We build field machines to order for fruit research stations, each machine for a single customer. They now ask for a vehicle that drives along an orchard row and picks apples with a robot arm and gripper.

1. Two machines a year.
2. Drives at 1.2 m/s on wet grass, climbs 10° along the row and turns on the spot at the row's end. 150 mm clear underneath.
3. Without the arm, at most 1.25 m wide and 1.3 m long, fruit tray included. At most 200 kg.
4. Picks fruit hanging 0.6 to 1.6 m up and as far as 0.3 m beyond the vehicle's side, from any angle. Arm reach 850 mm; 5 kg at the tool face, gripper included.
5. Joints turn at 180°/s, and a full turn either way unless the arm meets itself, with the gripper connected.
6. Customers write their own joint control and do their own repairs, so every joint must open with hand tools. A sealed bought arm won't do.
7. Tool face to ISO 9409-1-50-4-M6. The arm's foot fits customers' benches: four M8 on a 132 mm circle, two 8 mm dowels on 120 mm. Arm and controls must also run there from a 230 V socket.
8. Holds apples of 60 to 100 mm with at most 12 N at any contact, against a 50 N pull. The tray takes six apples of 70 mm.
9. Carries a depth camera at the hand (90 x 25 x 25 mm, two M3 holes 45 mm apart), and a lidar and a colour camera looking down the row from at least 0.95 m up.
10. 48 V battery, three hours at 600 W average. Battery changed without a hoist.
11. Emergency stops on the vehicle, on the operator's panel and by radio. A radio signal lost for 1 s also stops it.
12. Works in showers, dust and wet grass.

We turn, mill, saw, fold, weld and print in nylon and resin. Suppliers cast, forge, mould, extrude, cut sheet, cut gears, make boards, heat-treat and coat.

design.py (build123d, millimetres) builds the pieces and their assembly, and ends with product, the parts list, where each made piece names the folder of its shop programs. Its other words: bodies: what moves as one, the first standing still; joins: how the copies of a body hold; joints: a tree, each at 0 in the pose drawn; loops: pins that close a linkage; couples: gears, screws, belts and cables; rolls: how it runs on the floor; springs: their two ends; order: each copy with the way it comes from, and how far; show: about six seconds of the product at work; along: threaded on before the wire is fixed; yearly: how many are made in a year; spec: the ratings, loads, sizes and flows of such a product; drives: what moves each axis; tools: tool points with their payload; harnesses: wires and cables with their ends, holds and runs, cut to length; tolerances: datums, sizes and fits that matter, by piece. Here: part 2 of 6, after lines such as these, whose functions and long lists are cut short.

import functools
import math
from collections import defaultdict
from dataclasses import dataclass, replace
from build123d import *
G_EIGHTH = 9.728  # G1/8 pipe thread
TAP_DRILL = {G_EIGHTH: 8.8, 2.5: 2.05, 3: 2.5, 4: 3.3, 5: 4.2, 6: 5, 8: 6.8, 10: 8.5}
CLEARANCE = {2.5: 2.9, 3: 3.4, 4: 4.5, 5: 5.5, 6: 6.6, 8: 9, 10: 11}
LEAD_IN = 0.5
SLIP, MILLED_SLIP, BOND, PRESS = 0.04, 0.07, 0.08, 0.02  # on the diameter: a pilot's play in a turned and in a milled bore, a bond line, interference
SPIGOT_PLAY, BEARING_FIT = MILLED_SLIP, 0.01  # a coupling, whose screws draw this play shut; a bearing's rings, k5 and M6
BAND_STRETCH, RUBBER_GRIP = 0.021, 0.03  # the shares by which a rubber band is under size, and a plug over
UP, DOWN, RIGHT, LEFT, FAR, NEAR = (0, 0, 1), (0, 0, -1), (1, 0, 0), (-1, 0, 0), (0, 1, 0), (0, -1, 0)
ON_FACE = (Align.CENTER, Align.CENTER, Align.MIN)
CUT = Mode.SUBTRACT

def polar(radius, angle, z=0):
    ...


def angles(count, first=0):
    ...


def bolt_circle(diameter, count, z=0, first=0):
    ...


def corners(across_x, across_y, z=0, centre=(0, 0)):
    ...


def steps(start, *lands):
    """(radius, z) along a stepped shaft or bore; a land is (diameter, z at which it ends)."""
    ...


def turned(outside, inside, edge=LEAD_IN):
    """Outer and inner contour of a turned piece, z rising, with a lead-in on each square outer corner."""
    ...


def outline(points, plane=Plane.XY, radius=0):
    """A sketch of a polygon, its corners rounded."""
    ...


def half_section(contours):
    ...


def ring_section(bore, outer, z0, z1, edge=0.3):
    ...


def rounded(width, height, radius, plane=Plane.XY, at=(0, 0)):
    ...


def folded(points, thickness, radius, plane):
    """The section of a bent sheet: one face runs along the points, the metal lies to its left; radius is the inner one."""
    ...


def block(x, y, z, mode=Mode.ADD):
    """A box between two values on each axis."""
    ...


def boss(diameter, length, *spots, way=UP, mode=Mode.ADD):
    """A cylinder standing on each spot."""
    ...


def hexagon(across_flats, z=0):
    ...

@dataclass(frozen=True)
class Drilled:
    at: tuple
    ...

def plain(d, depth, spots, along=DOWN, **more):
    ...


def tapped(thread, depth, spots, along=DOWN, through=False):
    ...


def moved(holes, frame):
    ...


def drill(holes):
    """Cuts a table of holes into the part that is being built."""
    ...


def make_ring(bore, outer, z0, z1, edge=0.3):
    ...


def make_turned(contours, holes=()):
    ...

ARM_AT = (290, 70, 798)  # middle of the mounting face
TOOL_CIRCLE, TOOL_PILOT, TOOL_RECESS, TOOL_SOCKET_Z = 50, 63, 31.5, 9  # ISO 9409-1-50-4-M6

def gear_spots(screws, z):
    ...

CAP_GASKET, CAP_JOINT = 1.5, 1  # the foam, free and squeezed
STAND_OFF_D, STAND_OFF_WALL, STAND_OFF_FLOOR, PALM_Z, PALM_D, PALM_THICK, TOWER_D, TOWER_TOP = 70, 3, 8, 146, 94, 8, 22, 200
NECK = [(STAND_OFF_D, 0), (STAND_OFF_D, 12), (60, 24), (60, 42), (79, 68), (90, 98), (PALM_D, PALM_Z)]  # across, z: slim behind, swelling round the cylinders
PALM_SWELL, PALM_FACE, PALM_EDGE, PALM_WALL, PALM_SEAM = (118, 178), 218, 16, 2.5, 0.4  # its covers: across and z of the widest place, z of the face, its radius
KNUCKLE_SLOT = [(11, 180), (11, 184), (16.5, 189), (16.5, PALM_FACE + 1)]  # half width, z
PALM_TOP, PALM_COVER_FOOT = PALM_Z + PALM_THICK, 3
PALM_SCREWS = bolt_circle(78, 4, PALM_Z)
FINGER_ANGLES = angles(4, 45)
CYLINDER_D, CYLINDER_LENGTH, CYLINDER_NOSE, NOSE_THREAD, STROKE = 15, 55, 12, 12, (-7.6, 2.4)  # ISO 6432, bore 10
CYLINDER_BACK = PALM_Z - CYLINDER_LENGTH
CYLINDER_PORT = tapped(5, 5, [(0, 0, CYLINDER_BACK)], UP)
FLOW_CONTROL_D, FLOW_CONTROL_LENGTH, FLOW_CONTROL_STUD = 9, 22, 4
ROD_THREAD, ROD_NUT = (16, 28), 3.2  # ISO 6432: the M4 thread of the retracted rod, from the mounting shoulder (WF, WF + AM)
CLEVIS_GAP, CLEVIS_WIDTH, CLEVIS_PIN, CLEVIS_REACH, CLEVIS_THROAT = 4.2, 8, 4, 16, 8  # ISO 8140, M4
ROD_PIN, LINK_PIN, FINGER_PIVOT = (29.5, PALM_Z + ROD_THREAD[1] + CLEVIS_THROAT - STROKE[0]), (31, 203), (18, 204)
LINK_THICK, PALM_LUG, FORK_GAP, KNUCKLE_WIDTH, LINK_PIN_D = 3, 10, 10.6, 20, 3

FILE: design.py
# Each pivot is a headed pin with a DIN 6799 clip. Diameter: length between head and clip, head across, groove, clip across
CLIPPED_PINS, PIN_HEAD, PIN_END, E_CLIP = {LINK_PIN_D: (KNUCKLE_WIDTH + 0.4, 5, 2.3, 6), CLEVIS_PIN: (CLEVIS_WIDTH + 0.2, 6, 3.2, 7)}, 1, 1.8, 0.6
KNUCKLE_OUTLINE = [(13.5, 198), (36, 197.5), (60, 210), (60, 226), (38, 226), (34, 214), (13.5, 210)]
KNUCKLE_WEB, FINGER_ROOT, FINGER_TIP, RIB_PITCH, PAD_THICK = (209, 214), 226, 324, 9, 2
# Sintered nylon of 0.8 bends as polyurethane of 2.5 does
FINGER_SKIN, FINGER_RIB, FINGER_BEAD = 0.8, 0.8, 3.6
FINGER_FACE, FINGER_BACK, FINGER_WIDTH = (39, 35), (60, 54, 39), (28, 14)  # at the root, (halfway) and at the tip
FINGER_SCREWS = [(44, 220), (54, 220)]
STEM_D, STEM_Z = 14, (140, 219)
CUP_HEAD, CUP_PLATE = (42, 37, 214, 216), 7  # the stem's dished head: across, across its room, z of its underside and of its floor; the plate that closes it
CUP_SEATS = [Rot(0, 0, a) * Pos(14, 0, 5.7) * Rot(0, -15, 0) for a in angles(4)]  # from the plate's underside; the cups lean toward the fruit's middle
HOSE_WINDOW, HOSE_WINDOW_Z, HOSE_BRIDGE_Z = (22, 40), 48, 10
NECK_WINDOW, NECK_WINDOW_Z = (13, 44), 36  # over each of the flange's screws, for the key
BUNDLE, UPPER_STRAPS, FOREARM_STRAPS = 9.4, (110, 270), ((165, 305), (275, 235))  # the gripper's lines, and where they are strapped along and round the links
CAMERA_PAD, CAMERA_PAD_Z, CAMERA_AT, CAMERA_SIZE = 48, 72, (82, 0, 122), (25, 90, 25)
BRACKET_SCREWS = [(CAMERA_PAD, 0, 86), (CAMERA_PAD, 0, 108)]
INSERTS = {4: (5, 6), 6: (7, 10)}  # thread: across, long


def across_linkage(spots, width):
    return [(x, -width / 2, z) for x, z in spots]


def swelling(rows, radius, wall=0, floor=0):
    """The half section of a solid of revolution through rows of (across, z), blended at each knee."""
    points = [(d / 2 - wall, max(z, floor)) for d, z in rows]
    with BuildSketch(Plane.XZ) as section:
        with BuildLine():
            FilletPolyline(*points, radius=radius)
            Polyline(points[-1], (0, points[-1][1]), (0, points[0][1]), points[0])
        make_face()
    return section.sketch


def make_stand_off():
    r = STAND_OFF_D / 2
    with BuildPart() as part:
        revolve(swelling(NECK, 18), Axis.Z)
        chamfer(part.edges().sort_by(Axis.Z)[0], 2)
        boss(TOOL_RECESS - 0.3, 4, way=DOWN)  # ISO 9409-1-50-4-M6
        block((0, CAMERA_PAD), (-13, 13), (CAMERA_PAD_Z, CAMERA_AT[2]))
        block((-4, 4), (0, r + 4), (HOSE_BRIDGE_Z - 6, HOSE_BRIDGE_Z + 6))
        revolve(swelling(NECK, 18, STAND_OFF_WALL, STAND_OFF_FLOOR), Axis.Z, mode=CUT)
        boss(13, 14, *PALM_SCREWS, way=DOWN)
        boss(12, 11, *BRACKET_SCREWS, way=LEFT)
        block((-4, 4), (r + 0.2, r + 2.2), (HOSE_BRIDGE_Z - 3, HOSE_BRIDGE_Z + 3), CUT)
        extrude(rounded(*HOSE_WINDOW, 8, Plane.XZ, (0, HOSE_WINDOW_Z)), -PALM_D / 2, mode=CUT)
        for angle in FINGER_ANGLES:
            extrude(rounded(*NECK_WINDOW, 3, Plane.XZ.rotated((0, 0, angle)), (0, NECK_WINDOW_Z)), PALM_D / 2, mode=CUT)
        drill(plain(CLEARANCE[6], STAND_OFF_FLOOR, bolt_circle(TOOL_CIRCLE, 4, 0, 45), UP) + plain(6.2, STAND_OFF_FLOOR, [polar(TOOL_CIRCLE / 2, 270)], UP)
              + plain(INSERTS[4][0], 10, PALM_SCREWS) + plain(INSERTS[4][0], 9, BRACKET_SCREWS, LEFT))
    return part.part


def make_palm():
    x, z = FINGER_PIVOT
    with BuildPart() as part:
        revolve(ring_section(STEM_D + 0.3, PALM_D - 2 * PALM_WALL - PALM_SEAM, PALM_Z, PALM_TOP, LEAD_IN), Axis.Z)
        revolve(ring_section(STEM_D + 0.3, TOWER_D, PALM_TOP - 2, TOWER_TOP), Axis.Z)
        for angle in FINGER_ANGLES:
            extrude(outline([(8, z - 30), (x, z - 12), (x + 4, z - 3), (x + 4, z + 4), (x - 6, z + 4), (8, z - 6)], Plane.XZ.rotated((0, 0, angle)), 2), PALM_LUG / 2, both=True)
            drill(moved(plain(LINK_PIN_D + 0.3, FORK_GAP, across_linkage([FINGER_PIVOT], FORK_GAP), FAR), Rot(0, 0, angle)))
        drill(plain(CLEARANCE[4], PALM_THICK, PALM_SCREWS, UP) + plain(NOSE_THREAD + 0.3, PALM_THICK, bolt_circle(2 * ROD_PIN[0], 4, PALM_TOP, FINGER_ANGLES[0])))
    return part.part


def make_palm_cover():
    """A quarter of the palm's skin, from one finger to the next. It keeps twigs out of the linkage."""
    rows, screw = [(PALM_D, PALM_Z), PALM_SWELL, (PALM_SWELL[0], PALM_FACE), (TOWER_D, PALM_FACE)], PALM_SCREWS[0][0]
    with BuildPart() as room:
        revolve(swelling([(d, min(z, PALM_FACE - PALM_WALL)) for d, z in rows], PALM_EDGE - PALM_WALL, PALM_WALL), Axis.Z)
        block((screw - 6, PALM_D), (-7, 7), (PALM_TOP, PALM_TOP + PALM_COVER_FOOT), CUT)
    with BuildPart() as part:
        revolve(swelling(rows, PALM_EDGE).rotate(Axis.Z, 180), Axis.Z)
        add(room.part, mode=CUT)
        for side in (-1, 1):
            between = Plane.YZ.rotated((0, 0, side * FINGER_ANGLES[0]))
            split(bisect_by=Plane((0, 0, 0), z_dir=-side * between.x_dir).offset(PALM_SEAM / 2))
            extrude(outline([(way * w, z) for way in (1, -1) for w, z in KNUCKLE_SLOT[::way]], between), PALM_D, mode=CUT)
        drill(plain(CLEARANCE[4], PALM_COVER_FOOT, [(screw, 0, PALM_TOP)], UP) + plain(8, 2 * PALM_WALL, [(screw, 0, PALM_FACE)]))
    return part.part


def make_clipped_pin(d):
    grip, head, groove, _ = CLIPPED_PINS[d]
    lands = steps(-grip - PIN_END, (d - SLIP, -grip - E_CLIP - SLIP), (groove, -grip), (d - SLIP, 0), (head, PIN_HEAD))
    return make_turned(turned(lands, steps(-grip - PIN_END, (0, PIN_HEAD)), 0.1))


def make_e_clip(d):
    groove, across = CLIPPED_PINS[d][2:]
    with BuildPart() as part:
        with BuildSketch():
            Circle(across / 2)
            Circle(groove / 2, mode=CUT)
            Rectangle(across, 0.85 * groove, align=(Align.MIN, Align.CENTER), mode=CUT)
        extrude(amount=E_CLIP)
    return part.part


def make_air_cylinder():
    nose = PALM_Z + CYLINDER_NOSE
    with BuildPart() as part:
        revolve(half_section(turned(steps(CYLINDER_BACK, (CYLINDER_D, PALM_Z), (NOSE_THREAD, nose)), steps(CYLINDER_BACK, (0, nose)))), Axis.Z)
        boss(4.06, 40 - STROKE[0], (0, 0, nose), way=DOWN, mode=CUT)
        drill(CYLINDER_PORT)
    return part.part


def make_flow_control():
    collet, needle = FLOW_CONTROL_LENGTH - 2, (0, 0, 8)
    with BuildPart() as part:
        revolve(half_section(turned(steps(-FLOW_CONTROL_STUD, (CYLINDER_PORT[0].thread, 0), (FLOW_CONTROL_D, collet), (FLOW_CONTROL_D - 1.5, FLOW_CONTROL_LENGTH)),
                                    steps(-FLOW_CONTROL_STUD, (0, FLOW_CONTROL_LENGTH)))), Axis.Z)
        boss(7, 9, needle, way=FAR)  # lock nut
        boss(5, 14, needle, way=FAR)
        Hole(1.25)
    return part.part


def make_piston_rod():
    z, half = ROD_PIN[1], CLEVIS_WIDTH / 2
    with BuildPart() as part:
        block((-half, half), (-half, half), (z - CLEVIS_REACH, z + 5))
        chamfer(part.edges().filter_by(Axis.Y).group_by(Axis.Z)[-1], 2)
        extrude(hexagon(7, z - CLEVIS_REACH), -ROD_NUT)
        boss(4, 40 + ROD_THREAD[1] - CYLINDER_NOSE - STROKE[0], (0, 0, PALM_Z + CYLINDER_NOSE - 40))
        block((-half, half), (-CLEVIS_GAP / 2, CLEVIS_GAP / 2), (z - CLEVIS_THROAT, z + 5), CUT)
        drill(plain(CLEVIS_PIN + 0.03, CLEVIS_WIDTH, [(0, -half, z)], FAR))
    return part.part


LINK_HOLES = [h for d, at in ((CLEVIS_PIN, ROD_PIN), (LINK_PIN_D, LINK_PIN)) for h in plain(d + 0.1, LINK_THICK, across_linkage([at], LINK_THICK), FAR)]


def make_finger_link():
    with BuildPart() as part:
        with BuildSketch(Plane.XZ):
            SlotCenterPoint((Vector(ROD_PIN) + Vector(LINK_PIN)) / 2, LINK_PIN, 8)
        extrude(amount=LINK_THICK / 2, both=True)
        drill(LINK_HOLES)
    return part.part


KNUCKLE_HOLES = (plain(LINK_PIN_D + 0.2, KNUCKLE_WIDTH, across_linkage([LINK_PIN, FINGER_PIVOT], KNUCKLE_WIDTH), FAR)
                 + plain(CLEARANCE[3], KNUCKLE_WIDTH, across_linkage(FINGER_SCREWS, KNUCKLE_WIDTH), FAR))


def make_knuckle():
    gap = (-FORK_GAP / 2, FORK_GAP / 2)
    with BuildPart() as part:
        extrude(outline(KNUCKLE_OUTLINE, Plane.XZ, 3), KNUCKLE_WIDTH / 2, both=True)
        block((0, 70), gap, (PALM_TOP, KNUCKLE_WEB[0]), CUT)
        block((0, FINGER_PIVOT[0] + 7), gap, KNUCKLE_WEB, CUT)
        block((0, 70), gap, (KNUCKLE_WEB[1], FINGER_ROOT), CUT)
        drill(KNUCKLE_HOLES)
    return part.part


def finger_at(z):
    """x of the gripping face, x of the back, and the width, at a height."""
    t, (root, middle, tip) = (z - FINGER_ROOT) / (FINGER_TIP - FINGER_ROOT), FINGER_BACK
    return (FINGER_FACE[0] + t * (FINGER_FACE[1] - FINGER_FACE[0]), root + t * (tip - root) + t * (1 - t) * (4 * middle - 2 * root - 2 * tip),
            FINGER_WIDTH[0] + t * (FINGER_WIDTH[1] - FINGER_WIDTH[0]))


def make_finger():
    """A fin-ray blade of two springy skins and thin cross ribs of its whole width. The face gives where it meets the fruit."""
    ribs, half = range(FINGER_ROOT + 4, FINGER_TIP - 8, RIB_PITCH), FINGER_WIDTH[0] / 2 + 1
    taper = outline([(side * finger_at(z)[2] / 2, z) for side in (1, -1) for z in (FINGER_ROOT - 1, FINGER_TIP + 1)[::side]], Plane.YZ)

    def blade(inset, low, high):
        with BuildSketch(Plane.XZ) as side:
            with BuildLine():
                back = ThreePointArc(*[(finger_at(z)[1] - 1.15 * inset, z) for z in (FINGER_ROOT, (FINGER_ROOT + FINGER_TIP) / 2, FINGER_TIP)])
                Polyline(back @ 1, (FINGER_FACE[1] + inset, FINGER_TIP), (FINGER_FACE[0] + inset, FINGER_ROOT), back @ 0)
            make_face()
            add(outline([(0, low), (70, low), (70, high), (0, high)]), mode=Mode.INTERSECT)
        return side.sketch

    between_skins = lambda low, high: blade(FINGER_SKIN + 0.02, low, high - FINGER_RIB)
    with BuildPart() as part:
        extrude(blade(0, FINGER_ROOT, FINGER_TIP), half, both=True)
        for low in ribs[:-1]:
            extrude(between_skins(low, low + RIB_PITCH), half, both=True, mode=CUT)
        boss(FINGER_BEAD, 2 * half, *[(finger_at(z)[1] - 0.2, -half, z - FINGER_RIB / 2) for z in ribs], way=FAR)
        extrude(taper, 70, both=True, mode=Mode.INTERSECT)
        block((FINGER_FACE[0] + 0.5, FINGER_BACK[0] - 1), (0.15 - FORK_GAP / 2, FORK_GAP / 2 - 0.15), (KNUCKLE_WEB[1] + 0.3, FINGER_ROOT + 1))
        drill(plain(CLEARANCE[3], FORK_GAP, across_linkage(FINGER_SCREWS, FORK_GAP), FAR))
    return part.part


def make_finger_pad():
    low, high = FINGER_ROOT + 14, FINGER_TIP - 3
    start, end = Vector(finger_at(low)[0], 0, low), Vector(finger_at(high)[0], 0, high)
    wide, narrow, length = finger_at(low)[2] / 2 - 0.5, finger_at(high)[2] / 2 - 0.5, (end - start).length
    with BuildPart() as part:
        extrude(outline([(0, -wide), (length, -narrow), (length, narrow), (0, wide)], Plane(start, end - start, (end - start).cross(Vector(FAR))), 3), PAD_THICK)
    return part.part


STEM = turned(steps(STEM_Z[0], (STEM_D, TOWER_TOP), (STEM_D + 3, CUP_HEAD[2]), (CUP_HEAD[0], STEM_Z[1])),
              steps(STEM_Z[0], (TAP_DRILL[G_EIGHTH], CUP_HEAD[3]), (CUP_HEAD[1], STEM_Z[1])), 0.3)
STEM_HOLES = tapped(G_EIGHTH, 9, [(0, 0, STEM_Z[0])], UP)


def make_cup_stem():
    return make_turned(STEM, STEM_HOLES)


def make_cup_plate():
    with BuildPart() as part:
        boss(CUP_HEAD[0], CUP_PLATE)
        with Locations(*CUP_SEATS):  # spot faces
            Cylinder(4.6, CUP_PLATE, align=ON_FACE, mode=CUT)
        drill([h for seat in CUP_SEATS for h in moved(tapped(5, 8, [(0, 0, 0)], through=True), seat)])
    return part.part


def make_suction_cup():
    bellows = [(4, 3), (6, 5), (4.2, 7), (6.2, 9), (4.6, 10.5), (7, 12)]
    return make_turned(([(2.5, -4.5), (2.5, 0), (4, 0), *bellows], [(1.5, -4.5), (1.5, 2), *[(r - 1, z) for r, z in bellows]]))


def make_push_in_fitting():
    return make_turned(turned(steps(-7, (G_EIGHTH, 0), (12, 8), (9, 14)), steps(-7, (2.5, 14))))


def camera_holes(z=0):
    return tapped(3, 5, corners(0, 45, z), UP)  # the camera's two M3, 45 apart


def make_depth_camera():
    high, wide, deep = CAMERA_SIZE
    with BuildPart() as part:
        extrude(rounded(high, wide, 11), deep)
        fillet(part.edges().group_by(Axis.Z)[0], 3)
        extrude(rounded(high - 4, wide - 4, 9, Plane.XY.offset(deep)), -0.6, mode=CUT)
        boss(8, 2, *[(0, y, deep) for y in (-32, -17, 10, 32)], way=DOWN, mode=CUT)
        drill(camera_holes())
    return part.part


def make_camera_bracket():
    x, _, z = CAMERA_AT
    with BuildPart() as part:
        extrude(outline([(CAMERA_PAD, CAMERA_PAD_Z), (CAMERA_PAD + 5, CAMERA_PAD_Z), (x + 10, z - 6), (x + 10, z), (CAMERA_PAD, z)], Plane.XZ), 13, both=True)
        extrude(rounded(20, 58, 5, Plane.XY.offset(z), (x, 0)), -4)
        boss(8.5, 50, *[(CAMERA_PAD + 4, 0, p[2]) for p in BRACKET_SCREWS], way=RIGHT, mode=CUT)
        drill(plain(CLEARANCE[4], 4, BRACKET_SCREWS, RIGHT) + plain(CLEARANCE[3], 4, corners(0, 45, z, (x, 0))))
    return part.part


def strap_loop(tube):
    return 0, -(tube + BUNDLE) / 2 - 1.6, 0


def make_hose_strap(tube):
    with BuildPart() as part:
        for grow, mode in ((2.6, Mode.ADD), (0, CUT)):
            boss(tube + grow, 6, (0, 0, -3), mode=mode)
            boss(BUNDLE + grow, 6, (*strap_loop(tube)[:2], -3), mode=mode)
    return part.part


def make_pin(d, length):
    return make_turned(turned(steps(0, (d, length)), steps(0, (0, length)), 0.3))


def make_insert(d):
    return make_ring(d, INSERTS[d][0], -INSERTS[d][1], 0, 0)


# ---------------------------------------------------------------- base: sizes
TYRE_D, TYRE_WIDTH, TRACK, WHEELBASE, RIM_D, LUG_HEIGHT, LUG_ROWS = 520, 170, 780, 620, 254, 9, 30
AXLE_Z = TYRE_D / 2
TUB_WIDTH, TUB_LENGTH, TUB_BOTTOM, TUB_TOP, TUB_FLOOR_LENGTH, TUB_CHIN = 450, 880, 180, 474, 660, 250
SIDE_THICK, BELLY_THICK, DECK_THICK, DECK_WIDTH, LEDGE, LEDGE_THICK = 5, 5, 6, 580, 25, 6
FLOOR_Z, DECK_Z, PANEL_Y, TUB_INSIDE = TUB_BOTTOM + BELLY_THICK, TUB_TOP + DECK_THICK, -TUB_LENGTH / 2, TUB_WIDTH / 2 - SIDE_THICK
TUB_PROFILE = [(PANEL_Y, TUB_TOP), (PANEL_Y, TUB_CHIN), (-TUB_FLOOR_LENGTH / 2, TUB_BOTTOM), (TUB_FLOOR_LENGTH / 2, TUB_BOTTOM), (-PANEL_Y, TUB_CHIN), (-PANEL_Y, TUB_TOP)]
DECK_SCREW_Y, DECK_HATCH = (-405, -135, 135, 405), ((0, -120), (270, 80))
COAMING, DRIVER_WAY = 20, 16  # the hatch's upstand; the gaps above the deck's screws
# The deck stands on the tub's edges and on a spacer at each screw. The ledges lie lower, with a frame of closed-cell foam on them.
TUB_GASKET, TUB_JOINT, DECK_SPACER, END_SCREW_X = 3, 2, (6.4, 12), (-45, 45)  # the foam, free and squeezed
# A lid in each side opens by hand, and gives a way to the fuses, the battery's plug, the relay, the wheel drives and the axle units' screws.
SERVICE_OPENING, SERVICE_Z, SERVICE_CORNER, LID_LAP, LID_THICK, THUMB_SCREW = (380, 190), 330, 25, 20, 3, (5, 10, 20, 4)  # screw: thread, length, head across and high
SOCKET_PANEL, SOCKET_PANEL_Z, SOCKET_PANEL_LAP, SOCKET_PANEL_SCREWS = (230, 78, 2), 412, 15, (214, 62)

# An axle unit
HOUSING_D, HOUSING_PILOT, HOUSING_ROOM, GEARBOX_FACE, NOSE_D, NOSE_END = 148, 116, 110, 80, 78, 151
HOUSING_SCREWS, GEARBOX_SCREWS, WHEEL_BOLTS = (134, 6), (94, 4), (110, 4)
AXLE_BEARING, AXLE_SEAL, BEARING_Z = ("6007", 35, 62, 14), (42, 62, 7), (91, 127)
AXLE_START, GEAR_SHAFT, KEY, HUB_FACE, HUB_THICK, HUB_D, HUB_PILOT, WHEEL_DISC = 85, 20, (6, 12.8), TRACK / 2 - TUB_WIDTH / 2, 11, 134, 60, 5
# The keyed seat is ground to H7 with the journals, and relieved behind. The gearbox finds its place by its shaft before it is screwed tight, so its pilot has play.
SEAT_LENGTH, AXLE_RELIEF, GEARBOX_PILOT, GEARBOX_PLAY = 38, 26, 56, 0.2

RAIL, SILL_X, SILL_LENGTH = 40, 270, 770
CROSS_RAIL_Y, CROSS_RAIL_X, END_RAIL_Y = (-50, 190), (-390, 340), -365
RAIL_TOP = DECK_Z + 2 * RAIL
RISER, RISER_SLOTS, RISER_PLATE, RISER_CAP = 100, 50, 12, 20
RISER_PLATE_X, OUTER_BOLT_X = (228, 460), 320
RISER_Z, RISER_TOP = RAIL_TOP + RISER_PLATE, ARM_AT[2] - RISER_CAP
COUPLING_AT, COUPLING_D, COUPLING_LENGTH, COUPLING_THREAD, COUPLING_TAIL = (418, 40, 605), 34, 74, 22, 6
HOLDER_SCREWS = [(368, 22), (368, 58)]
# The tray hangs under a flat bar and falls away along the lane, so the fruit rolls on and leaves room: it holds eight apples.
TRAY_AT, TRAY_FALL, TRAY, TRAY_ROUND, TRAY_WALL, TRAY_RIM = (574, 214, 596), 10, (144, 380, 54), 48, 3, 12  # wide, long, deep
TRAY_FRAME, TRAY_BAR_THICK, TRAY_TONGUE = Pos(*TRAY_AT) * Rot(-TRAY_FALL, 0, 0), 6, (-146, (-142, -10))  # tongue: x of its end, y of its edges
TRAY_SCREWS, NYLON_FOOT = [(442, 88), (442, 190)], 10
POST_AT, POST, POST_WALL, POST_TOP, POST_PLATE, POST_SCREWS, POST_CABLE_X = (-123, 405), (80, 60), 4, 1030, 6, (110, 40), 10
HEAD, HEAD_SHIFT, HEAD_HEIGHT, HEAD_SKIRT, HEAD_PLAY = (96, 70), -4, 10, 36, 0.6  # the mount is a cap over the post's end
LIDAR_FOOT, LIDAR_LID, LIDAR_HEIGHT, LIDAR_AT = (84, 52), (70, 46), 58, (-8, 8, HEAD_HEIGHT)
SCENE_CAMERA, SCENE_CAMERA_Z, SCENE_STAND, SCENE_STAND_THICK, SCENE_LEAD_X = (58, 22, 20), 13, (26, 16, 22), 4, 19  # wide, high, deep; stand: wide, deep, high
HITCH_PLATE, HITCH_Z, HITCH_BOLTS, HITCH_POST, HITCH_WALL, HITCH_SPAN, HITCH_MITRE = (140, 104, 6), 318, (104, 64), 50, 3, (252, 350), 40
HITCH_PIN, HITCH_FACE_HOLES = (6, 260), range(290, 339, 16)  # y and z of the knob
EYE_AT, EYE_DROOP, EYE_RING, EYE_NECK = (0, -76, 229), 22, (25, 10), (40, 32)  # ring: radius, radius of its bar; neck at the shank: wide, high
WING_SPAN, WING_THICK, KNOB_HEIGHT = 58, 14, 28
EYE_PLAY = 1.5  # of the forged shank in the raw tube; the knob draws it against one wall

# The end panel: what it is, (x, z), thread, head across and high, finish, grams
CONTROLS = {
    "Battery meter": ("battery meter 48 V, 22 mm mounting", (-141, 425), 22, (46, 7), "#2f4a44 plastic", 40),
    "Isolator": ("rotary battery isolator switch run-off-charge, break before make, 60 V 100 A, 22 mm mounting", (-73, 414), 22, (36, 14), "#9a9c92 plastic", 150),
    "Charge socket": ("charge socket 60 V 20 A with pilot break contact and tethered cap, 22 mm mounting", (39, 410), 22, (34, 16), "#1e86d8 plastic", 45),
    "Network socket": ("sealed network socket with cap, 16 mm mounting", (80, 414), 16, (23, 12), "#7d80b4 plastic", 25),
    "Stop button": ("emergency stop button, two break contacts, 22 mm mounting", (157, 432), 22, (38, 26), "#c0202c plastic", 60),
    "Reset button": ("lit push button 24 V, 16 mm mounting", (152, 386), 16, (23, 6), "#b9987c plastic", 20),
    "Service socket": ("sealed USB socket, 16 mm mounting", (-179, 384), 16, (21, 10), "nickel", 20),
    "Start button": ("push button 24 V, 16 mm mounting", (-141, 384), 16, (21, 6), "nickel", 20),
}
CONTROL_DEPTH, DUST_CAP_DROP, CAP_TETHER = 36, 44, ((-39, 3), (-70, -7), 4)  # tether: middle, end, width


@dataclass(frozen=True)
class Unit:
    """A bought unit that stands on a flange, with its sockets in a row on top"""
    what: str
    size: tuple
    grams: float
    finish: str
    on: str
    at: tuple
    sockets: tuple
    screws: int = 2
    fins: bool = False

    def feet(self, z=0):
        return corners(self.size[0] + 14, (self.size[1] - 20) * (self.screws == 4), z)

    def socket(self, name):
        return ((self.sockets.index(name) + 0.5) / len(self.sockets) - 0.5) * self.size[0], 0, self.size[2] + 3


UNIT_FLANGE = 3
UNITS = {
    "Fuse block": Unit("fuse block 60 V 100 A with negative bus: 40, 30, 15, 10 and 1 A, and a separate way of 15 A", (180, 60, 35), 360, "black plastic", "floor", (-89, -135),
                       ("meter", "plus", "converter", "inverter", "minus", "compressor", "charge in", "charge", "drives")),
    "Contactor": Unit("two-pole DC contactor 60 V 100 A, coil 24 V, with precharge stage and mirror contact", (90, 55, 70), 550, "#55585c plastic", "floor", (76, -135),
                      ("near", "in", "far", "coil")),
    "Safety relay": Unit("two-channel safety relay 24 V with two stop inputs, inhibit input, radio stop receiver 868 MHz and contactor monitor", (136, 45, 70), 340, "#e3c220 plastic", "floor", (112, -225),
                         ("torque off", "pilot", "supply", "arm", "air", "aerial", "coil", "reset", "stop")),
    "Near wheel drive": Unit("twin brushless drive 48 V, 2 x 30 A, with brake outputs and safe torque off", (150, 80, 30), 450, "aluminium", "floor", (-59, -215),
                             ("left", "can in", "can out", "supply", "torque off", "right"), fins=True),
    "Far wheel drive": Unit("twin brushless drive 48 V, 2 x 30 A, with brake outputs, safe torque off and bus terminator", (150, 80, 30), 450, "aluminium", "floor", (0, 225),
                            ("left", "can in", "supply", "right"), fins=True),
    "Converter": Unit("DC converter 48 V to 24 V 480 W, fused outputs", (160, 70, 45), 900, "aluminium", "deck", (-25, 20), ("relay", "in", "computer", "pump"), fins=True),
    "Vision computer": Unit("fanless computer with graphics processor and powered network port, 24 V 90 W", (200, 105, 75), 1900, "#2b2d31 paint", "deck", (10, 112),
                            ("arm", "lidar", "service", "start", "can", "supply", "network", "valves", "camera"), 4, True),
    "Inverter": Unit("sealed sine inverter IP65, 48 V to 230 V 1000 W, with 6 A fuse and 30 mA residual-current breaker", (250, 135, 70), 3400, "#2f5f9e paint", "deck", (50, 290),
                     ("mains", "in"), 4, True),
    "Valve island": Unit("valve island, five 3/2 valves 24 V, with regulator, pressure sensor and vacuum switch", (70, 70, 55), 650, "#c9ccd0 plastic", "deck", (118, 20),
                         ("bus", "supply", "air", "vacuum")),
    "Vacuum pump": Unit("diaphragm vacuum pump 24 V 20 W, -0.7 bar, with intake filter", (100, 60, 70), 700, "#3a3c40 plastic", "deck", (125, -205), ("supply", "vacuum")),
    "Compressor": Unit("oil-free brushless compressor 48 V 150 W, 8 bar, with soft start, unloader valve and pressure switch", (170, 85, 110), 3000, "#3a3c40 paint", "deck", (-60, -210), ("air", "supply"), 4, True),
    "Air receiver": Unit("air receiver 1 litre, 10 bar, with relief valve and drain cock", (240, 80, 84), 1100, "#26272a paint", "deck", (0, -300), ("in", "out")),
    "Arm supply": Unit("power supply 230 V to 48 V 600 W, with fuse and braking energy absorber", (190, 95, 62), 1700, "zinc steel", "cabinet", (-50, -62), ("mains", "earth", "loop", "out"), 4),
    "Logic supply": Unit("power supply 230 V to 12 V 75 W, with fuse", (70, 95, 35), 350, "zinc steel", "cabinet", (110, -62), ("mains", "out")),
    "Arm controller": Unit("arm controller computer 12 V 30 W", (130, 100, 40), 600, "green plastic", "cabinet", (-80, 58), ("network", "link", "pendant")),
    "Safety board": Unit("two-channel safety control unit, switches 48 V through an electronic fuse of 9 A (12.5 A for 2 s)", (130, 100, 30), 400, "#3d7a4a plastic", "cabinet", (80, 58),
                         ("link", "pendant", "48 in", "arm", "stop", "12 in", "fan")),
}
VALVE_PORTS, INVERTER_EARTH, SCENE_PORT = [(37, 12 * k, 22) for k in range(-2, 3)], (-131, 30, 20), (-89, 32, 78)
DRAIN_COCK_D, DRAIN_COCK_REACH, DRAIN_COCK_Z, DRAIN_COCK_WING = 10, 70, 9, (20, 4, 14)  # at the receiver's lowest place, worked from under the end rail
BATTERY_SIZE, BATTERY_AT, STRAP_X, STRAP = (380, 230, 140), (0, 38), (-140, 140), (30, 2, 26)  # strap: wide, thick, foot
BATTERY_PAD, PAD_SQUEEZED, BATTERY_STOP = (200, 5), 3.6, (60, 20, 6)  # pad: long, thick; stop: long, high, thick
BATTERY_Z = TUB_BOTTOM - CAP_JOINT  # the tray's gasket is of the same foam as the caps'


def unit_holes(on, z, thickness):
    return [h for u in UNITS.values() if u.on == on for h in moved(tapped(5, thickness, u.feet(), through=True), Pos(*u.at, z))]


# ---------------------------------------------------------------- base: tub and deck
LID_SCREWS = [p for across in ((SERVICE_OPENING[0] + LID_LAP, 0), *((span, SERVICE_OPENING[1] + LID_LAP) for span in (120, 360))) for p in corners(*across, SIDE_THICK, (0, SERVICE_Z))]
SIDE_HOLES = ([h for y in (-WHEELBASE / 2, WHEELBASE / 2) for h in moved(plain(CLEARANCE[6], SIDE_THICK, bolt_circle(*HOUSING_SCREWS, SIDE_THICK)), Pos(y, AXLE_Z))]
              + tapped(THUMB_SCREW[0], SIDE_THICK, LID_SCREWS, through=True))


def service_opening(z, grow=0):
    return rounded(*(size + 2 * grow for size in SERVICE_OPENING), SERVICE_CORNER, Plane.XY.offset(z), (0, SERVICE_Z))


def make_tub_side():
    with BuildPart() as part:
        extrude(outline(TUB_PROFILE), SIDE_THICK)
        fillet(part.edges().filter_by(Axis.Z).filter_by_position(Axis.Y, 0, TUB_CHIN), 2 * BELLY_THICK)
        extrude(service_opening(0), SIDE_THICK, mode=CUT)
        drill(SIDE_HOLES + plain(HOUSING_PILOT + 0.4, SIDE_THICK, corners(WHEELBASE, 0, SIDE_THICK, (0, AXLE_Z))))
    return part.part


def make_service_lid():
    with BuildPart() as part:
        extrude(service_opening(SIDE_THICK + TUB_JOINT, LID_LAP), LID_THICK)
        drill(plain(CLEARANCE[THUMB_SCREW[0]], TUB_JOINT + LID_THICK, LID_SCREWS, UP))
    return part.part


def make_lid_gasket():
    with BuildPart() as part:
        extrude(service_opening(SIDE_THICK + TUB_JOINT, LID_LAP), -TUB_GASKET)
        extrude(service_opening(SIDE_THICK + TUB_JOINT), -TUB_GASKET, mode=CUT)
        drill(plain(CLEARANCE[THUMB_SCREW[0]], TUB_GASKET, lifted(LID_SCREWS, TUB_JOINT)))
    return part.part


def make_thumb_screw():
    d, length, across, high = THUMB_SCREW
    return make_turned(turned(steps(-length, (d, 0), (across, high)), steps(-length, (0, high))))


# The socket panel carries the three middle controls; its z points outward from the end wall
PANEL_FRAME, PANEL_FACE, PANEL_CONTROLS = Pos(0, PANEL_Y, SOCKET_PANEL_Z) * Rot(90, 0, 0), CAP_JOINT + SOCKET_PANEL[2], ("Isolator", "Charge socket", "Network socket")
PANEL_SCREWS = corners(*SOCKET_PANEL_SCREWS) + corners(0, SOCKET_PANEL_SCREWS[1])


def control_holes(names, y, depth):
    return [Drilled((x, y, z), FAR, thread + 0.4, depth) for _, (x, z), thread, *_ in map(CONTROLS.get, names)]


def panel_outline(plane, inset=0):
    return rounded(SOCKET_PANEL[0] - 2 * inset, SOCKET_PANEL[1] - 2 * inset, 6, plane)


def make_socket_panel():
    with BuildPart() as part:
        extrude(panel_outline(Plane.XY.offset(CAP_JOINT)), SOCKET_PANEL[2])
        drill(plain(CLEARANCE[4], PANEL_FACE, PANEL_SCREWS, UP) + moved(control_holes(PANEL_CONTROLS, PANEL_Y - PANEL_FACE, PANEL_FACE), PANEL_FRAME.inverse()))
    return part.part

def make_panel_gasket():
    with BuildPart() as part:
        extrude(panel_outline(Plane.XY.offset(CAP_JOINT)), -CAP_GASKET)
        extrude(panel_outline(Plane.XY.offset(CAP_JOINT), SOCKET_PANEL_LAP), -CAP_GASKET, mode=CUT)
        drill(plain(CLEARANCE[4], CAP_GASKET, lifted(PANEL_SCREWS, CAP_JOINT)))
    return part.part


STRAP_SCREWS = [(x, BATTERY_AT[1] + side * (BATTERY_SIZE[1] / 2 + STRAP[2] - 9), BATTERY_Z) for x in STRAP_X for side in (-1, 1)]
BATTERY_TRAY = (436, 320, 6)  # with the wheels on 100 mm ramps, a trolley jack lowers the pack, 151 high, and rolls it out under the far end
DRAIN, DRAINS, TRAY_DRAINS = 8, corners(0, 600, FLOOR_Z), corners(BATTERY_SIZE[0] - 20, BATTERY_SIZE[1], BATTERY_Z, BATTERY_AT)  # the tray is the tub's lowest place
BATTERY_TRAY_SCREWS = [p for span in (90, 270) for p in corners(BATTERY_TRAY[0] - 22, span, TUB_BOTTOM, BATTERY_AT)]
HITCH_SPOTS = [(x, PANEL_Y, z) for x, z, _ in corners(*HITCH_BOLTS, centre=(0, HITCH_Z))]
BELLY_HOLES = (unit_holes("floor", FLOOR_Z, BELLY_THICK) + tapped(5, BELLY_THICK, BATTERY_TRAY_SCREWS, UP, through=True)
               + plain(CLEARANCE[8], BELLY_THICK, HITCH_SPOTS, FAR) + plain(DRAIN, BELLY_THICK, DRAINS) + moved(tapped(4, BELLY_THICK, PANEL_SCREWS, through=True), PANEL_FRAME)
               + control_holes([name for name in CONTROLS if name not in PANEL_CONTROLS], PANEL_Y, BELLY_THICK))


def battery_opening():
    with BuildSketch() as opening:
        with Locations(BATTERY_AT):
            RectangleRounded(BATTERY_SIZE[0] + 8, BATTERY_SIZE[1] + 8, 6)
            RectangleRounded(BATTERY_SIZE[0] + 2 * BATTERY_STOP[2] + 14, BATTERY_STOP[0] + 14, 4)  # room for the stops and their welds
            with Locations(*[(x, 0) for x in STRAP_X]):
                RectangleRounded(STRAP[0] + 6, BATTERY_SIZE[1] + 2 * STRAP[2] + 4, 3)
    return opening.sketch


def make_tub_belly():
    with BuildPart() as part:
        extrude(folded(TUB_PROFILE, BELLY_THICK, BELLY_THICK + 1, Plane.YZ), TUB_INSIDE, both=True)
        extrude(battery_opening(), FLOOR_Z, mode=CUT)
        extrude(panel_outline(Plane(PANEL_FRAME), SOCKET_PANEL_LAP), -BELLY_THICK, mode=CUT)
        drill(BELLY_HOLES)
    return part.part


BATTERY_TRAY_HOLES = (tapped(5, BATTERY_TRAY[2], STRAP_SCREWS, through=True) + plain(CLEARANCE[5], BATTERY_TRAY[2], [(x, y, BATTERY_Z) for x, y, _ in BATTERY_TRAY_SCREWS])
                      + plain(DRAIN, BATTERY_TRAY[2], TRAY_DRAINS))


def make_battery_tray():
    with BuildPart() as part:
        extrude(rounded(*BATTERY_TRAY[:2], 12, Plane.XY.offset(BATTERY_Z), BATTERY_AT), -BATTERY_TRAY[2])
        drill(BATTERY_TRAY_HOLES)
    return part.part


def make_tray_gasket():
    with BuildPart() as part:
        extrude(rounded(*BATTERY_TRAY[:2], 12, Plane.XY.offset(BATTERY_Z), BATTERY_AT), CAP_GASKET)
        extrude(battery_opening(), FLOOR_Z, mode=CUT)
        drill(plain(CLEARANCE[5], CAP_GASKET, [(x, y, BATTERY_Z) for x, y, _ in BATTERY_TRAY_SCREWS], UP))
    return part.part


def make_battery_stop():
    """Holds the battery sideways; its slopes lead the tray into the belly's opening."""
    half, high = BATTERY_STOP[0] / 2, BATTERY_STOP[1]
    with BuildPart() as part:
        extrude(outline([(-half, 0), (half, 0), (half, high / 2), (half - 6, high), (6 - half, high), (-half, high / 2)]), BATTERY_STOP[2])
    return part.part


def make_battery_pad():
    with BuildPart() as part:
        extrude(rounded(STRAP[0], BATTERY_PAD[0], 3), BATTERY_PAD[1])
    return part.part


TUB_ROOM = (2 * TUB_INSIDE, TUB_LENGTH - 2 * BELLY_THICK)
LEDGE_X, LEDGE_Y, LEDGE_TOP = (TUB_ROOM[0] - LEDGE) / 2, (TUB_ROOM[1] - LEDGE) / 2, TUB_TOP - TUB_JOINT
LEDGE_PLAY = 3  # between the folded ends of the belly
LEDGES = {name: (length, tapped(6, LEDGE_THICK, [(0, LEDGE_THICK / 2, z) for z in screws], NEAR, through=True))
          for name, length, screws in (("Deck ledge", TUB_ROOM[1] - LEDGE_PLAY, DECK_SCREW_Y), ("End ledge", TUB_ROOM[0] - 2 * LEDGE, END_SCREW_X))}
DECK_SCREWS = [(side * LEDGE_X, y, DECK_Z) for side in (-1, 1) for y in DECK_SCREW_Y] + [(x, side * LEDGE_Y, DECK_Z) for side in (-1, 1) for x in END_SCREW_X]


def make_ledge(name):
    length, holes = LEDGES[name]
    with BuildPart() as part:
        Box(LEDGE, LEDGE_THICK, length)
        drill(holes)
    return part.part


def make_deck_gasket():
    with BuildPart() as part:
        extrude(rounded(*TUB_ROOM, 2, Plane.XY.offset(LEDGE_TOP)), TUB_GASKET)
        extrude(rounded(*(size - 2 * LEDGE for size in TUB_ROOM), 2, Plane.XY.offset(LEDGE_TOP)), TUB_GASKET, mode=CUT)
        drill(plain(DECK_SPACER[1] + 0.5, DECK_Z - LEDGE_TOP, DECK_SCREWS))
    return part.part


RAIL_BOLTS = [(side * SILL_X, y, DECK_Z) for side in (-1, 1) for y in (END_RAIL_Y, *CROSS_RAIL_Y)]
DECK_EARTH = (-125, 240, DECK_Z)  # under the cover, masked in anodising and greased
TOOTHED_WASHER = (5.3, 10, 0.6)  # DIN 6798 A: bore, across, thick
DECK_HOLES = (plain(CLEARANCE[6], DECK_THICK, DECK_SCREWS) + plain(CLEARANCE[8], DECK_THICK, RAIL_BOLTS) + unit_holes("deck", DECK_Z, DECK_THICK)
              + tapped(6, DECK_THICK, corners(*POST_SCREWS, DECK_Z, POST_AT), through=True) + tapped(5, DECK_THICK, [DECK_EARTH], through=True))


def make_deck():
    with BuildPart() as part:
        with BuildSketch(Plane.XY.offset(TUB_TOP)):
            add(outline([(i * x, j * y) for i, j in ((1, -1), (1, 1), (-1, 1), (-1, -1)) for x, y in ((TUB_WIDTH / 2, -PANEL_Y), (DECK_WIDTH / 2, SILL_LENGTH / 2 + 10))[::-i * j]]))
            add(rounded(*DECK_HATCH[1], 20, at=DECK_HATCH[0]), mode=CUT)
        extrude(amount=DECK_THICK)
        drill(DECK_HOLES)
    return part.part


def make_hatch_edging():
    """A coaming, bedded in sealant: it keeps the deck's water out of the tub, and the cables off the cut edge."""
    (wide, long), plane = DECK_HATCH[1], Plane((*DECK_HATCH[0], DECK_Z + COAMING))
    with BuildPart() as part:
        for grow, depth, mode in ((3, COAMING, Mode.ADD), (-0.3, COAMING + DECK_THICK + 2, Mode.ADD), (-4, COAMING + DECK_THICK + 2, CUT)):
            extrude(rounded(wide + 2 * grow, long + 2 * grow, 20 + grow, plane), -depth, mode=mode)
        fillet(part.edges().group_by(Axis.Z)[-1], 2.5)
        fillet(part.edges().group_by(Axis.Z)[0], 1)
    return part.part


def make_battery_strap():
    half, high, (wide, thick, foot) = BATTERY_SIZE[1] / 2 + 0.5, BATTERY_SIZE[2] + PAD_SQUEEZED, STRAP
    with BuildPart() as part:
        extrude(folded([(-half - foot, 0), (-half, 0), (-half, high), (half, high), (half, 0), (half + foot, 0)], thick, thick, Plane.YZ), wide / 2, both=True)
        drill(plain(CLEARANCE[5], thick, [(0, y - BATTERY_AT[1], thick) for _, y, _ in STRAP_SCREWS[:2]]))
    return part.part


BATTERY_SOCKET = (-70, -95, BATTERY_SIZE[2] + 3)  # a hand reaches its plug through the left service opening
TIE_RISE = 5.2
WALL_TIES = corners(2 * TUB_INSIDE, 150, 451, BATTERY_AT)  # above the service openings
RAIL_TIES, RISER_TIE = [(x, CROSS_RAIL_Y[0], RAIL_TOP) for x in range(-77, 144, 22)], (ARM_AT[0] - RISER / 2, ARM_AT[1], RISER_Z + 40)


def make_tie_mount(barrel=0):
    """barrel: the diameter that a saddle's foot is curved to."""
    with BuildPart() as part:
        extrude(rounded(20, 20, 2), 1.5, both=barrel > 0)
        if barrel:
            boss(barrel, 20, (0, -10, -barrel / 2), way=FAR, mode=CUT)
        block((-4, 4), (-6, 6), (0, 5))
        block((-4, 4), (-3, 3), (1.5, 3.5), CUT)
    return part.part


CLIP_FOOT, CLIP_RISE, CLIP_SCREW = 2, 6, 11


def make_cable_clip():
    """Its hinged band latches round the pendant's cable; a thumb on the tab opens it."""
    with BuildPart() as part:
        extrude(rounded(26, 12, 3, at=(3, 0)), CLIP_FOOT)
        boss(GLAND_BORE + 3, 10, (0, -5, CLIP_RISE), way=FAR)
        block((-9, 0), (-5, 5), (CLIP_RISE - 1, CLIP_RISE + 1))
        boss(GLAND_BORE, 10, (0, -5, CLIP_RISE), way=FAR, mode=CUT)
        drill(plain(CLEARANCE[4], CLIP_FOOT, [(CLIP_SCREW, 0, 0)], UP))
    return part.part


AERIAL_AT, AERIAL, AERIAL_THREAD, AERIAL_TAIL = (172, -98), (22, 86), 12, 12  # on the cover's rim, outside the metal tub and under the cloth: across, high
TRANSMITTER, TRANSMITTER_AT, HOLDING_MAGNET = (54, 110, 28), (185, -75), (25, 7)  # the operator carries it; between runs it clings to the cabinet's far side


def make_aerial():
    across, high = AERIAL
    return make_turned(turned(steps(-AERIAL_TAIL, (AERIAL_THREAD, 0), (across, 14), (10, high)), steps(-AERIAL_TAIL, (0, high)), 1))


def make_stop_transmitter():
    with BuildPart() as part:
        extrude(rounded(*TRANSMITTER[:2], 12), TRANSMITTER[2])
        fillet(part.edges().group_by(Axis.Z)[-1], 4)
        boss(20, 8, (0, TRANSMITTER[1] / 4, TRANSMITTER[2]))
        boss(32, 9, (0, TRANSMITTER[1] / 4, TRANSMITTER[2] + 8))
        fillet(part.edges().sort_by(Axis.Z)[-1], 5)
    return part.part


def make_battery():
    with BuildPart() as part:
        Box(*BATTERY_SIZE, align=ON_FACE)
        fillet(part.edges(), 6)
        extrude(rounded(48, 26, 3, Plane(BATTERY_SOCKET)), -4)
    return part.part


def make_unit(name):
    u = UNITS[name]
    (length, width, height), round_body = u.size, name == "Air receiver"
    with BuildPart() as part:
        if round_body:
            boss(width, length, (-length / 2, 0, height - width / 2), way=RIGHT)
            fillet(part.edges().filter_by(GeomType.CIRCLE), 25)
            block((25 - length / 2, length / 2 - 25), (-15, 15), (0, 12))
            boss(DRAIN_COCK_D, DRAIN_COCK_REACH, (0, 0, DRAIN_COCK_Z), way=NEAR)
            extrude(rounded(*DRAIN_COCK_WING[:2], 1, Plane.XY.offset(DRAIN_COCK_Z), (0, DRAIN_COCK_D - DRAIN_COCK_REACH)), DRAIN_COCK_WING[2])
        else:
            extrude(rounded(length, width, 4), height)
        extrude(rounded(length + 26, width * (0.5 if round_body else 1), 3), UNIT_FLANGE)
        for y in range(16, int(width / 2) - 4, 7) if u.fins else ():
            with Locations((0, y, height), (0, -y, height)):
                Box(length, 4, 16, mode=CUT)
        with Locations(*map(u.socket, u.sockets), *[SCENE_PORT] * (name == "Vision computer")):
            Box(14, 22, 8, align=(Align.CENTER, Align.CENTER, Align.MAX))
        if name == "Valve island":
            boss(9, 8, *VALVE_PORTS, way=LEFT)
        if name == "Inverter":
            boss(9, 8, INVERTER_EARTH, way=RIGHT)
        drill(plain(CLEARANCE[5], UNIT_FLANGE, u.feet(UNIT_FLANGE)))
    return part.part


def make_control(name):
    _, _, thread, (across, high), *_ = CONTROLS[name]
    with BuildPart() as part:
        if name == "Battery meter":
            extrude(rounded(across, 27, 2), high)
            extrude(rounded(across - 15, 17, 1, Plane.XY.offset(high), (-4, 0)), -1, mode=CUT)
            boss(6, 1.5, *corners(0, 10, high, (across / 2 - 6, 0)))
        elif name == "Stop button":
            boss(across, high / 2, (0, 0, high / 2))
            fillet(part.edges().sort_by(Axis.Z)[-1], 9)
            boss(thread + 7, high / 2)
        else:
            boss(across, high)
            fillet(part.edges().sort_by(Axis.Z)[-1], 2.5)
        if name == "Isolator":
            extrude(rounded(across - 6, 8, 3, Plane.XY.offset(high)), 12)
        if name == "Charge socket":  # the cap's tether
            with BuildSketch(Plane.XY.offset(high / 2)):
                SlotCenterPoint(*CAP_TETHER)
            extrude(amount=2)
        boss(thread, CONTROL_DEPTH, way=DOWN)
    return part.part


def make_dust_cap():
    """Hangs on its tether from a ring round the service socket."""
    across = CONTROLS["Service socket"][3][0]
    with BuildPart() as part:
        boss(across + 5, 2)
        block((-2, 2), (0, -DUST_CAP_DROP), (0, 2))
        boss(across - 2, 10, (0, -DUST_CAP_DROP, 0))
        fillet(part.edges().sort_by(Axis.Z)[-1], 3)
        boss(across * (1 - RUBBER_GRIP), 2, mode=CUT)
    return part.part


def make_panel_nut(thread):
    with BuildPart() as part:
        extrude(hexagon(thread + 5), 4)
        Hole(thread / 2)
    return part.part


# ---------------------------------------------------------------- base: hitch
def make_hitch_plate():
    with BuildPart() as part:
        extrude(rounded(*HITCH_PLATE[:2], 10), HITCH_PLATE[2])
        drill(plain(CLEARANCE[8], HITCH_PLATE[2], corners(*HITCH_BOLTS), UP))
    return part.part


HITCH_POST_HOLES = plain(CLEARANCE[10], HITCH_WALL, [(-HITCH_POST / 2, *HITCH_PIN)], RIGHT) + plain(8, HITCH_WALL, [(0, -HITCH_POST / 2, z) for z in HITCH_FACE_HOLES], FAR)


def box_tube(wide, deep, wall, z0, z1):
    extrude(rounded(wide, deep, 2 * wall, Plane.XY.offset(z0)), z1 - z0)
    extrude(rounded(wide - 2 * wall, deep - 2 * wall, wall, Plane.XY.offset(z0)), z1 - z0, mode=CUT)


def make_hitch_post():
    with BuildPart() as part:
        box_tube(HITCH_POST, HITCH_POST, HITCH_WALL, HITCH_SPAN[0] - HITCH_POST, HITCH_SPAN[1])
        split(bisect_by=Plane.XY.offset(HITCH_SPAN[0]).rotated((-HITCH_MITRE, 0, 0)))
        drill(HITCH_POST_HOLES)
    return part.part


EYE_SHANK = HITCH_POST - 2 * HITCH_WALL - EYE_PLAY
EYE_HOLES = tapped(10, 30, [(-EYE_SHANK / 2, *HITCH_PIN)], RIGHT)


def make_towing_eye():
    (ring, bar), eye = EYE_RING, Pos(*EYE_AT) * Rot(EYE_DROOP, 0, 0)
    with BuildPart() as part:
        extrude(rounded(EYE_SHANK, EYE_SHANK, 5, Plane.XY.offset(EYE_AT[2] + 4)), 66)
        fillet(part.edges().group_by(Axis.Z)[0], 4)
        with Locations(eye):
            Torus(ring, bar)
        necks = [(ring + 1, 3 * bar, 1.6 * bar), (2 * ring, *EYE_NECK), (3 * ring - 3, *EYE_NECK)]
        loft([rounded(wide, high, 0.45 * high, Plane(eye * Location(Plane.XZ.offset(-y)))) for y, wide, high in necks], ruled=True)
        drill(EYE_HOLES)
    return part.part


def make_hitch_knob():
    with BuildPart() as part:
        revolve(half_section(turned(steps(-25, (10, 0), (20, KNOB_HEIGHT)), steps(-25, (0, KNOB_HEIGHT)), 1.5)), Axis.Z)
        wing = [(8, 2), (WING_SPAN / 2, 5), (WING_SPAN / 2, 17), (8, KNOB_HEIGHT - 2)]
        extrude(outline([(side * x, z) for side in (1, -1) for x, z in wing[::side]], Plane.XZ, 4), WING_THICK / 2, both=True)
    return part.part


# ---------------------------------------------------------------- base: axles and wheels
AXLE_HOUSING = turned(steps(-SIDE_THICK + 1, (HOUSING_PILOT, 0), (HOUSING_D, GEARBOX_FACE + 10), (NOSE_D, NOSE_END)),
                      steps(-SIDE_THICK + 1, (HOUSING_ROOM, GEARBOX_FACE), (GEARBOX_PILOT + GEARBOX_PLAY, BEARING_Z[0]), (AXLE_BEARING[2] - BEARING_FIT, NOSE_END)))
AXLE_HOUSING_HOLES = tapped(6, 13, bolt_circle(*HOUSING_SCREWS), UP) + plain(CLEARANCE[6], 10, gear_spots(GEARBOX_SCREWS, GEARBOX_FACE + 10))
BORE_CLIP = (65, BEARING_Z[1] + AXLE_BEARING[3], 2.15)  # DIN 472 62: groove diameter, z, width
SHAFT_CLIP = (33, BEARING_Z[0] - 1.6, 1.6)  # DIN 471 35


def make_axle_housing():
    with BuildPart() as part:
        revolve(half_section(AXLE_HOUSING), Axis.Z)
        boss(BORE_CLIP[0], BORE_CLIP[2], (0, 0, BORE_CLIP[1]), mode=CUT)
        drill(AXLE_HOUSING_HOLES)
    return part.part


AXLE_JOURNAL, AXLE_END = AXLE_BEARING[1] + BEARING_FIT, HUB_FACE + WHEEL_DISC + 1
AXLE_STEPS = (steps(AXLE_START, (AXLE_JOURNAL, BORE_CLIP[1]), (AXLE_SEAL[0], HUB_FACE - HUB_THICK), (HUB_D, HUB_FACE), (HUB_PILOT - 0.1, AXLE_END)),
              steps(AXLE_START, (GEAR_SHAFT, AXLE_START + SEAT_LENGTH), (AXLE_RELIEF, AXLE_END)))
AXLE_HOLES = (tapped(10, HUB_THICK, bolt_circle(*WHEEL_BOLTS, HUB_FACE), through=True)  # 4 x 110 wheel pattern
              + plain(12, HUB_THICK, gear_spots(GEARBOX_SCREWS, HUB_FACE)))  # let a driver reach the gearbox's screws


def make_axle():
    with BuildPart() as part:
        revolve(half_section(turned(*AXLE_STEPS)), Axis.Z)
        revolve(ring_section(SHAFT_CLIP[0], AXLE_SEAL[0], SHAFT_CLIP[1], BEARING_Z[0], 0), Axis.Z, mode=CUT)
        block((0, KEY[1]), (-KEY[0] / 2, KEY[0] / 2), (AXLE_START, HUB_FACE + 10), CUT)
        drill(AXLE_HOLES)
    return part.part


SPACER_Z = (BEARING_Z[0] + AXLE_BEARING[3], BEARING_Z[1])
INNER_SPACER = turned(steps(SPACER_Z[0], (42, SPACER_Z[1])), steps(SPACER_Z[0], (35.2, SPACER_Z[1])), 0.3)
OUTER_SPACER = turned(steps(SPACER_Z[0], (61.9, SPACER_Z[1])), steps(SPACER_Z[0], (55, SPACER_Z[1])), 0.3)


def make_circlip(bore, outer, thickness):
    with BuildPart() as part:
        revolve(ring_section(bore, outer, 0, thickness, 0), Axis.Z, 335)
    return part.part


def make_hub_plug():
    return make_turned(turned(steps(-8, (AXLE_RELIEF + 1.4, 0), (36, 4)), steps(-8, (AXLE_RELIEF - 4, 0), (0, 4)), 1))


GEARBOX_HOLES = tapped(6, 10, gear_spots(GEARBOX_SCREWS, GEARBOX_FACE), through=True)
MOTOR_END, MOTOR_SIDE, MOTOR_SOCKET = -155, 60, (0, 42, -125)


def make_gearmotor():
    with BuildPart() as part:
        revolve(half_section(turned(steps(-15, (82, GEARBOX_FACE - 10), (HOUSING_ROOM - 3, GEARBOX_FACE), (GEARBOX_PILOT - SLIP, GEARBOX_FACE + 3)), steps(-15, (0, GEARBOX_FACE + 3)))), Axis.Z)
        extrude(rounded(MOTOR_SIDE, MOTOR_SIDE, 7, Plane.XY.offset(-15)), MOTOR_END + 15)
        boss(22, 13, MOTOR_SOCKET, way=NEAR)
        boss(GEAR_SHAFT + 5.06, 23, (0, 0, GEARBOX_FACE - 20), mode=CUT)
        drill(GEARBOX_HOLES)
    return part.part


def make_gearmotor_shaft():
    with BuildPart() as part:
        boss(GEAR_SHAFT - 0.02, 60, (0, 0, GEARBOX_FACE - 20))
        chamfer(part.edges().sort_by(Axis.Z)[-1], 1)
        boss(GEAR_SHAFT + 5, AXLE_START - GEARBOX_FACE + 20, (0, 0, GEARBOX_FACE - 20))
        block((0, KEY[1] - 0.3), (0.02 - KEY[0] / 2, KEY[0] / 2 - 0.02), (AXLE_START + 3, AXLE_START + 31))
    return part.part


BEAD_Z, RIM_LIP = 62, 142
# The carcass from bead to crown, (radius, z); lugs: z, radius of the top, lean, skew, length, width
CARCASS = [(RIM_LIP, BEAD_Z), (165, 80), (195, TYRE_WIDTH / 2), (222, 75), (240, 50), (248.5, 25), (AXLE_Z - LUG_HEIGHT, 0)]
LUGS = [(0, AXLE_Z, 0, 0, 30, 24), (30, 256, 14, 28, 27, 30), (60, 243.5, 32, 16, 29, 29)]


def make_tyre():
    bead = RIM_D / 2
    with BuildPart() as part:
        with BuildSketch(Plane.XZ):
            with BuildLine():
                wall = CARCASS + [(r, -z) for r, z in CARCASS[-2::-1]]
                outer, inner = Spline(*wall), Spline(*[(RIM_LIP + 0.93 * (r - RIM_LIP), 0.9 * z) for r, z in wall])
                for end in (0, 1):
                    Polyline(outer @ end, (bead, (outer @ end).Y), (bead, (inner @ end).Y), inner @ end)
            make_face()
        revolve(axis=Axis.Z)
        lugs = [Rot(0, 0, angle) * Pos(radius, 0, side * z) * Rot(0, -side * lean, 0) * Rot(side * skew, 0, 0) * Solid.make_box(LUG_HEIGHT + 3, length, width, Plane((-LUG_HEIGHT - 3, -length / 2, -width / 2)))
                for k, (z, radius, lean, skew, length, width) in enumerate(LUGS) for side in ((1, -1) if z else (1,)) for angle in angles(LUG_ROWS, 270 + k * 180 / LUG_ROWS)]
        add(lugs, clean=False)
    return part.part


def make_wheel_rim():
    bead = RIM_D / 2
    half = [(bead - 12, 22), (bead, 34), (bead, BEAD_Z), (RIM_LIP, BEAD_Z), (RIM_LIP + 2, BEAD_Z + 12), (RIM_LIP - 3, BEAD_Z + 14), (RIM_LIP - 5, BEAD_Z + 4), (bead - 3, BEAD_Z + 3), (bead - 3, 35), (bead - 15, 23)]
    with BuildPart() as part:
        revolve(outline(half + [(r, -z) for r, z in half[::-1]], Plane.XZ), Axis.Z)
        revolve(ring_section(HUB_PILOT, RIM_D - 27, 0, WHEEL_DISC, 0), Axis.Z)
        drill(plain(CLEARANCE[10], WHEEL_DISC, bolt_circle(*WHEEL_BOLTS, WHEEL_DISC)) + plain(30, WHEEL_DISC, bolt_circle(180, 8, WHEEL_DISC, 22.5)))
    return part.part


# ---------------------------------------------------------------- base: frame, riser, tray and sensor post
T_SLOT = [(1, 4), (-4, 4), (-4, 10), (-6.5, 10), (-12.2, 4.3)]  # half of an 8 mm slot: depth from the face, half width


def slotted_section(size, slots, corner):
    with BuildSketch() as section:
        RectangleRounded(size, size, corner)
        for angle in angles(4):
            for offset in slots:
                add(Rot(0, 0, angle) * outline([(size / 2 + d, offset + side * w) for side in (1, -1) for d, w in T_SLOT[::side]]), mode=CUT)
        with Locations(*[(x, y) for x in slots for y in slots]):
            Circle(TAP_DRILL[8] / 2, mode=CUT)
        with GridLocations(size - 11, size - 11, 2, 2):
            Circle(2.8, mode=CUT)
        if len(slots) > 1:
            for angle in (0, 90):
                RectangleRounded(size - 10, 22, 3, rotation=angle, mode=CUT)
    return section.sketch
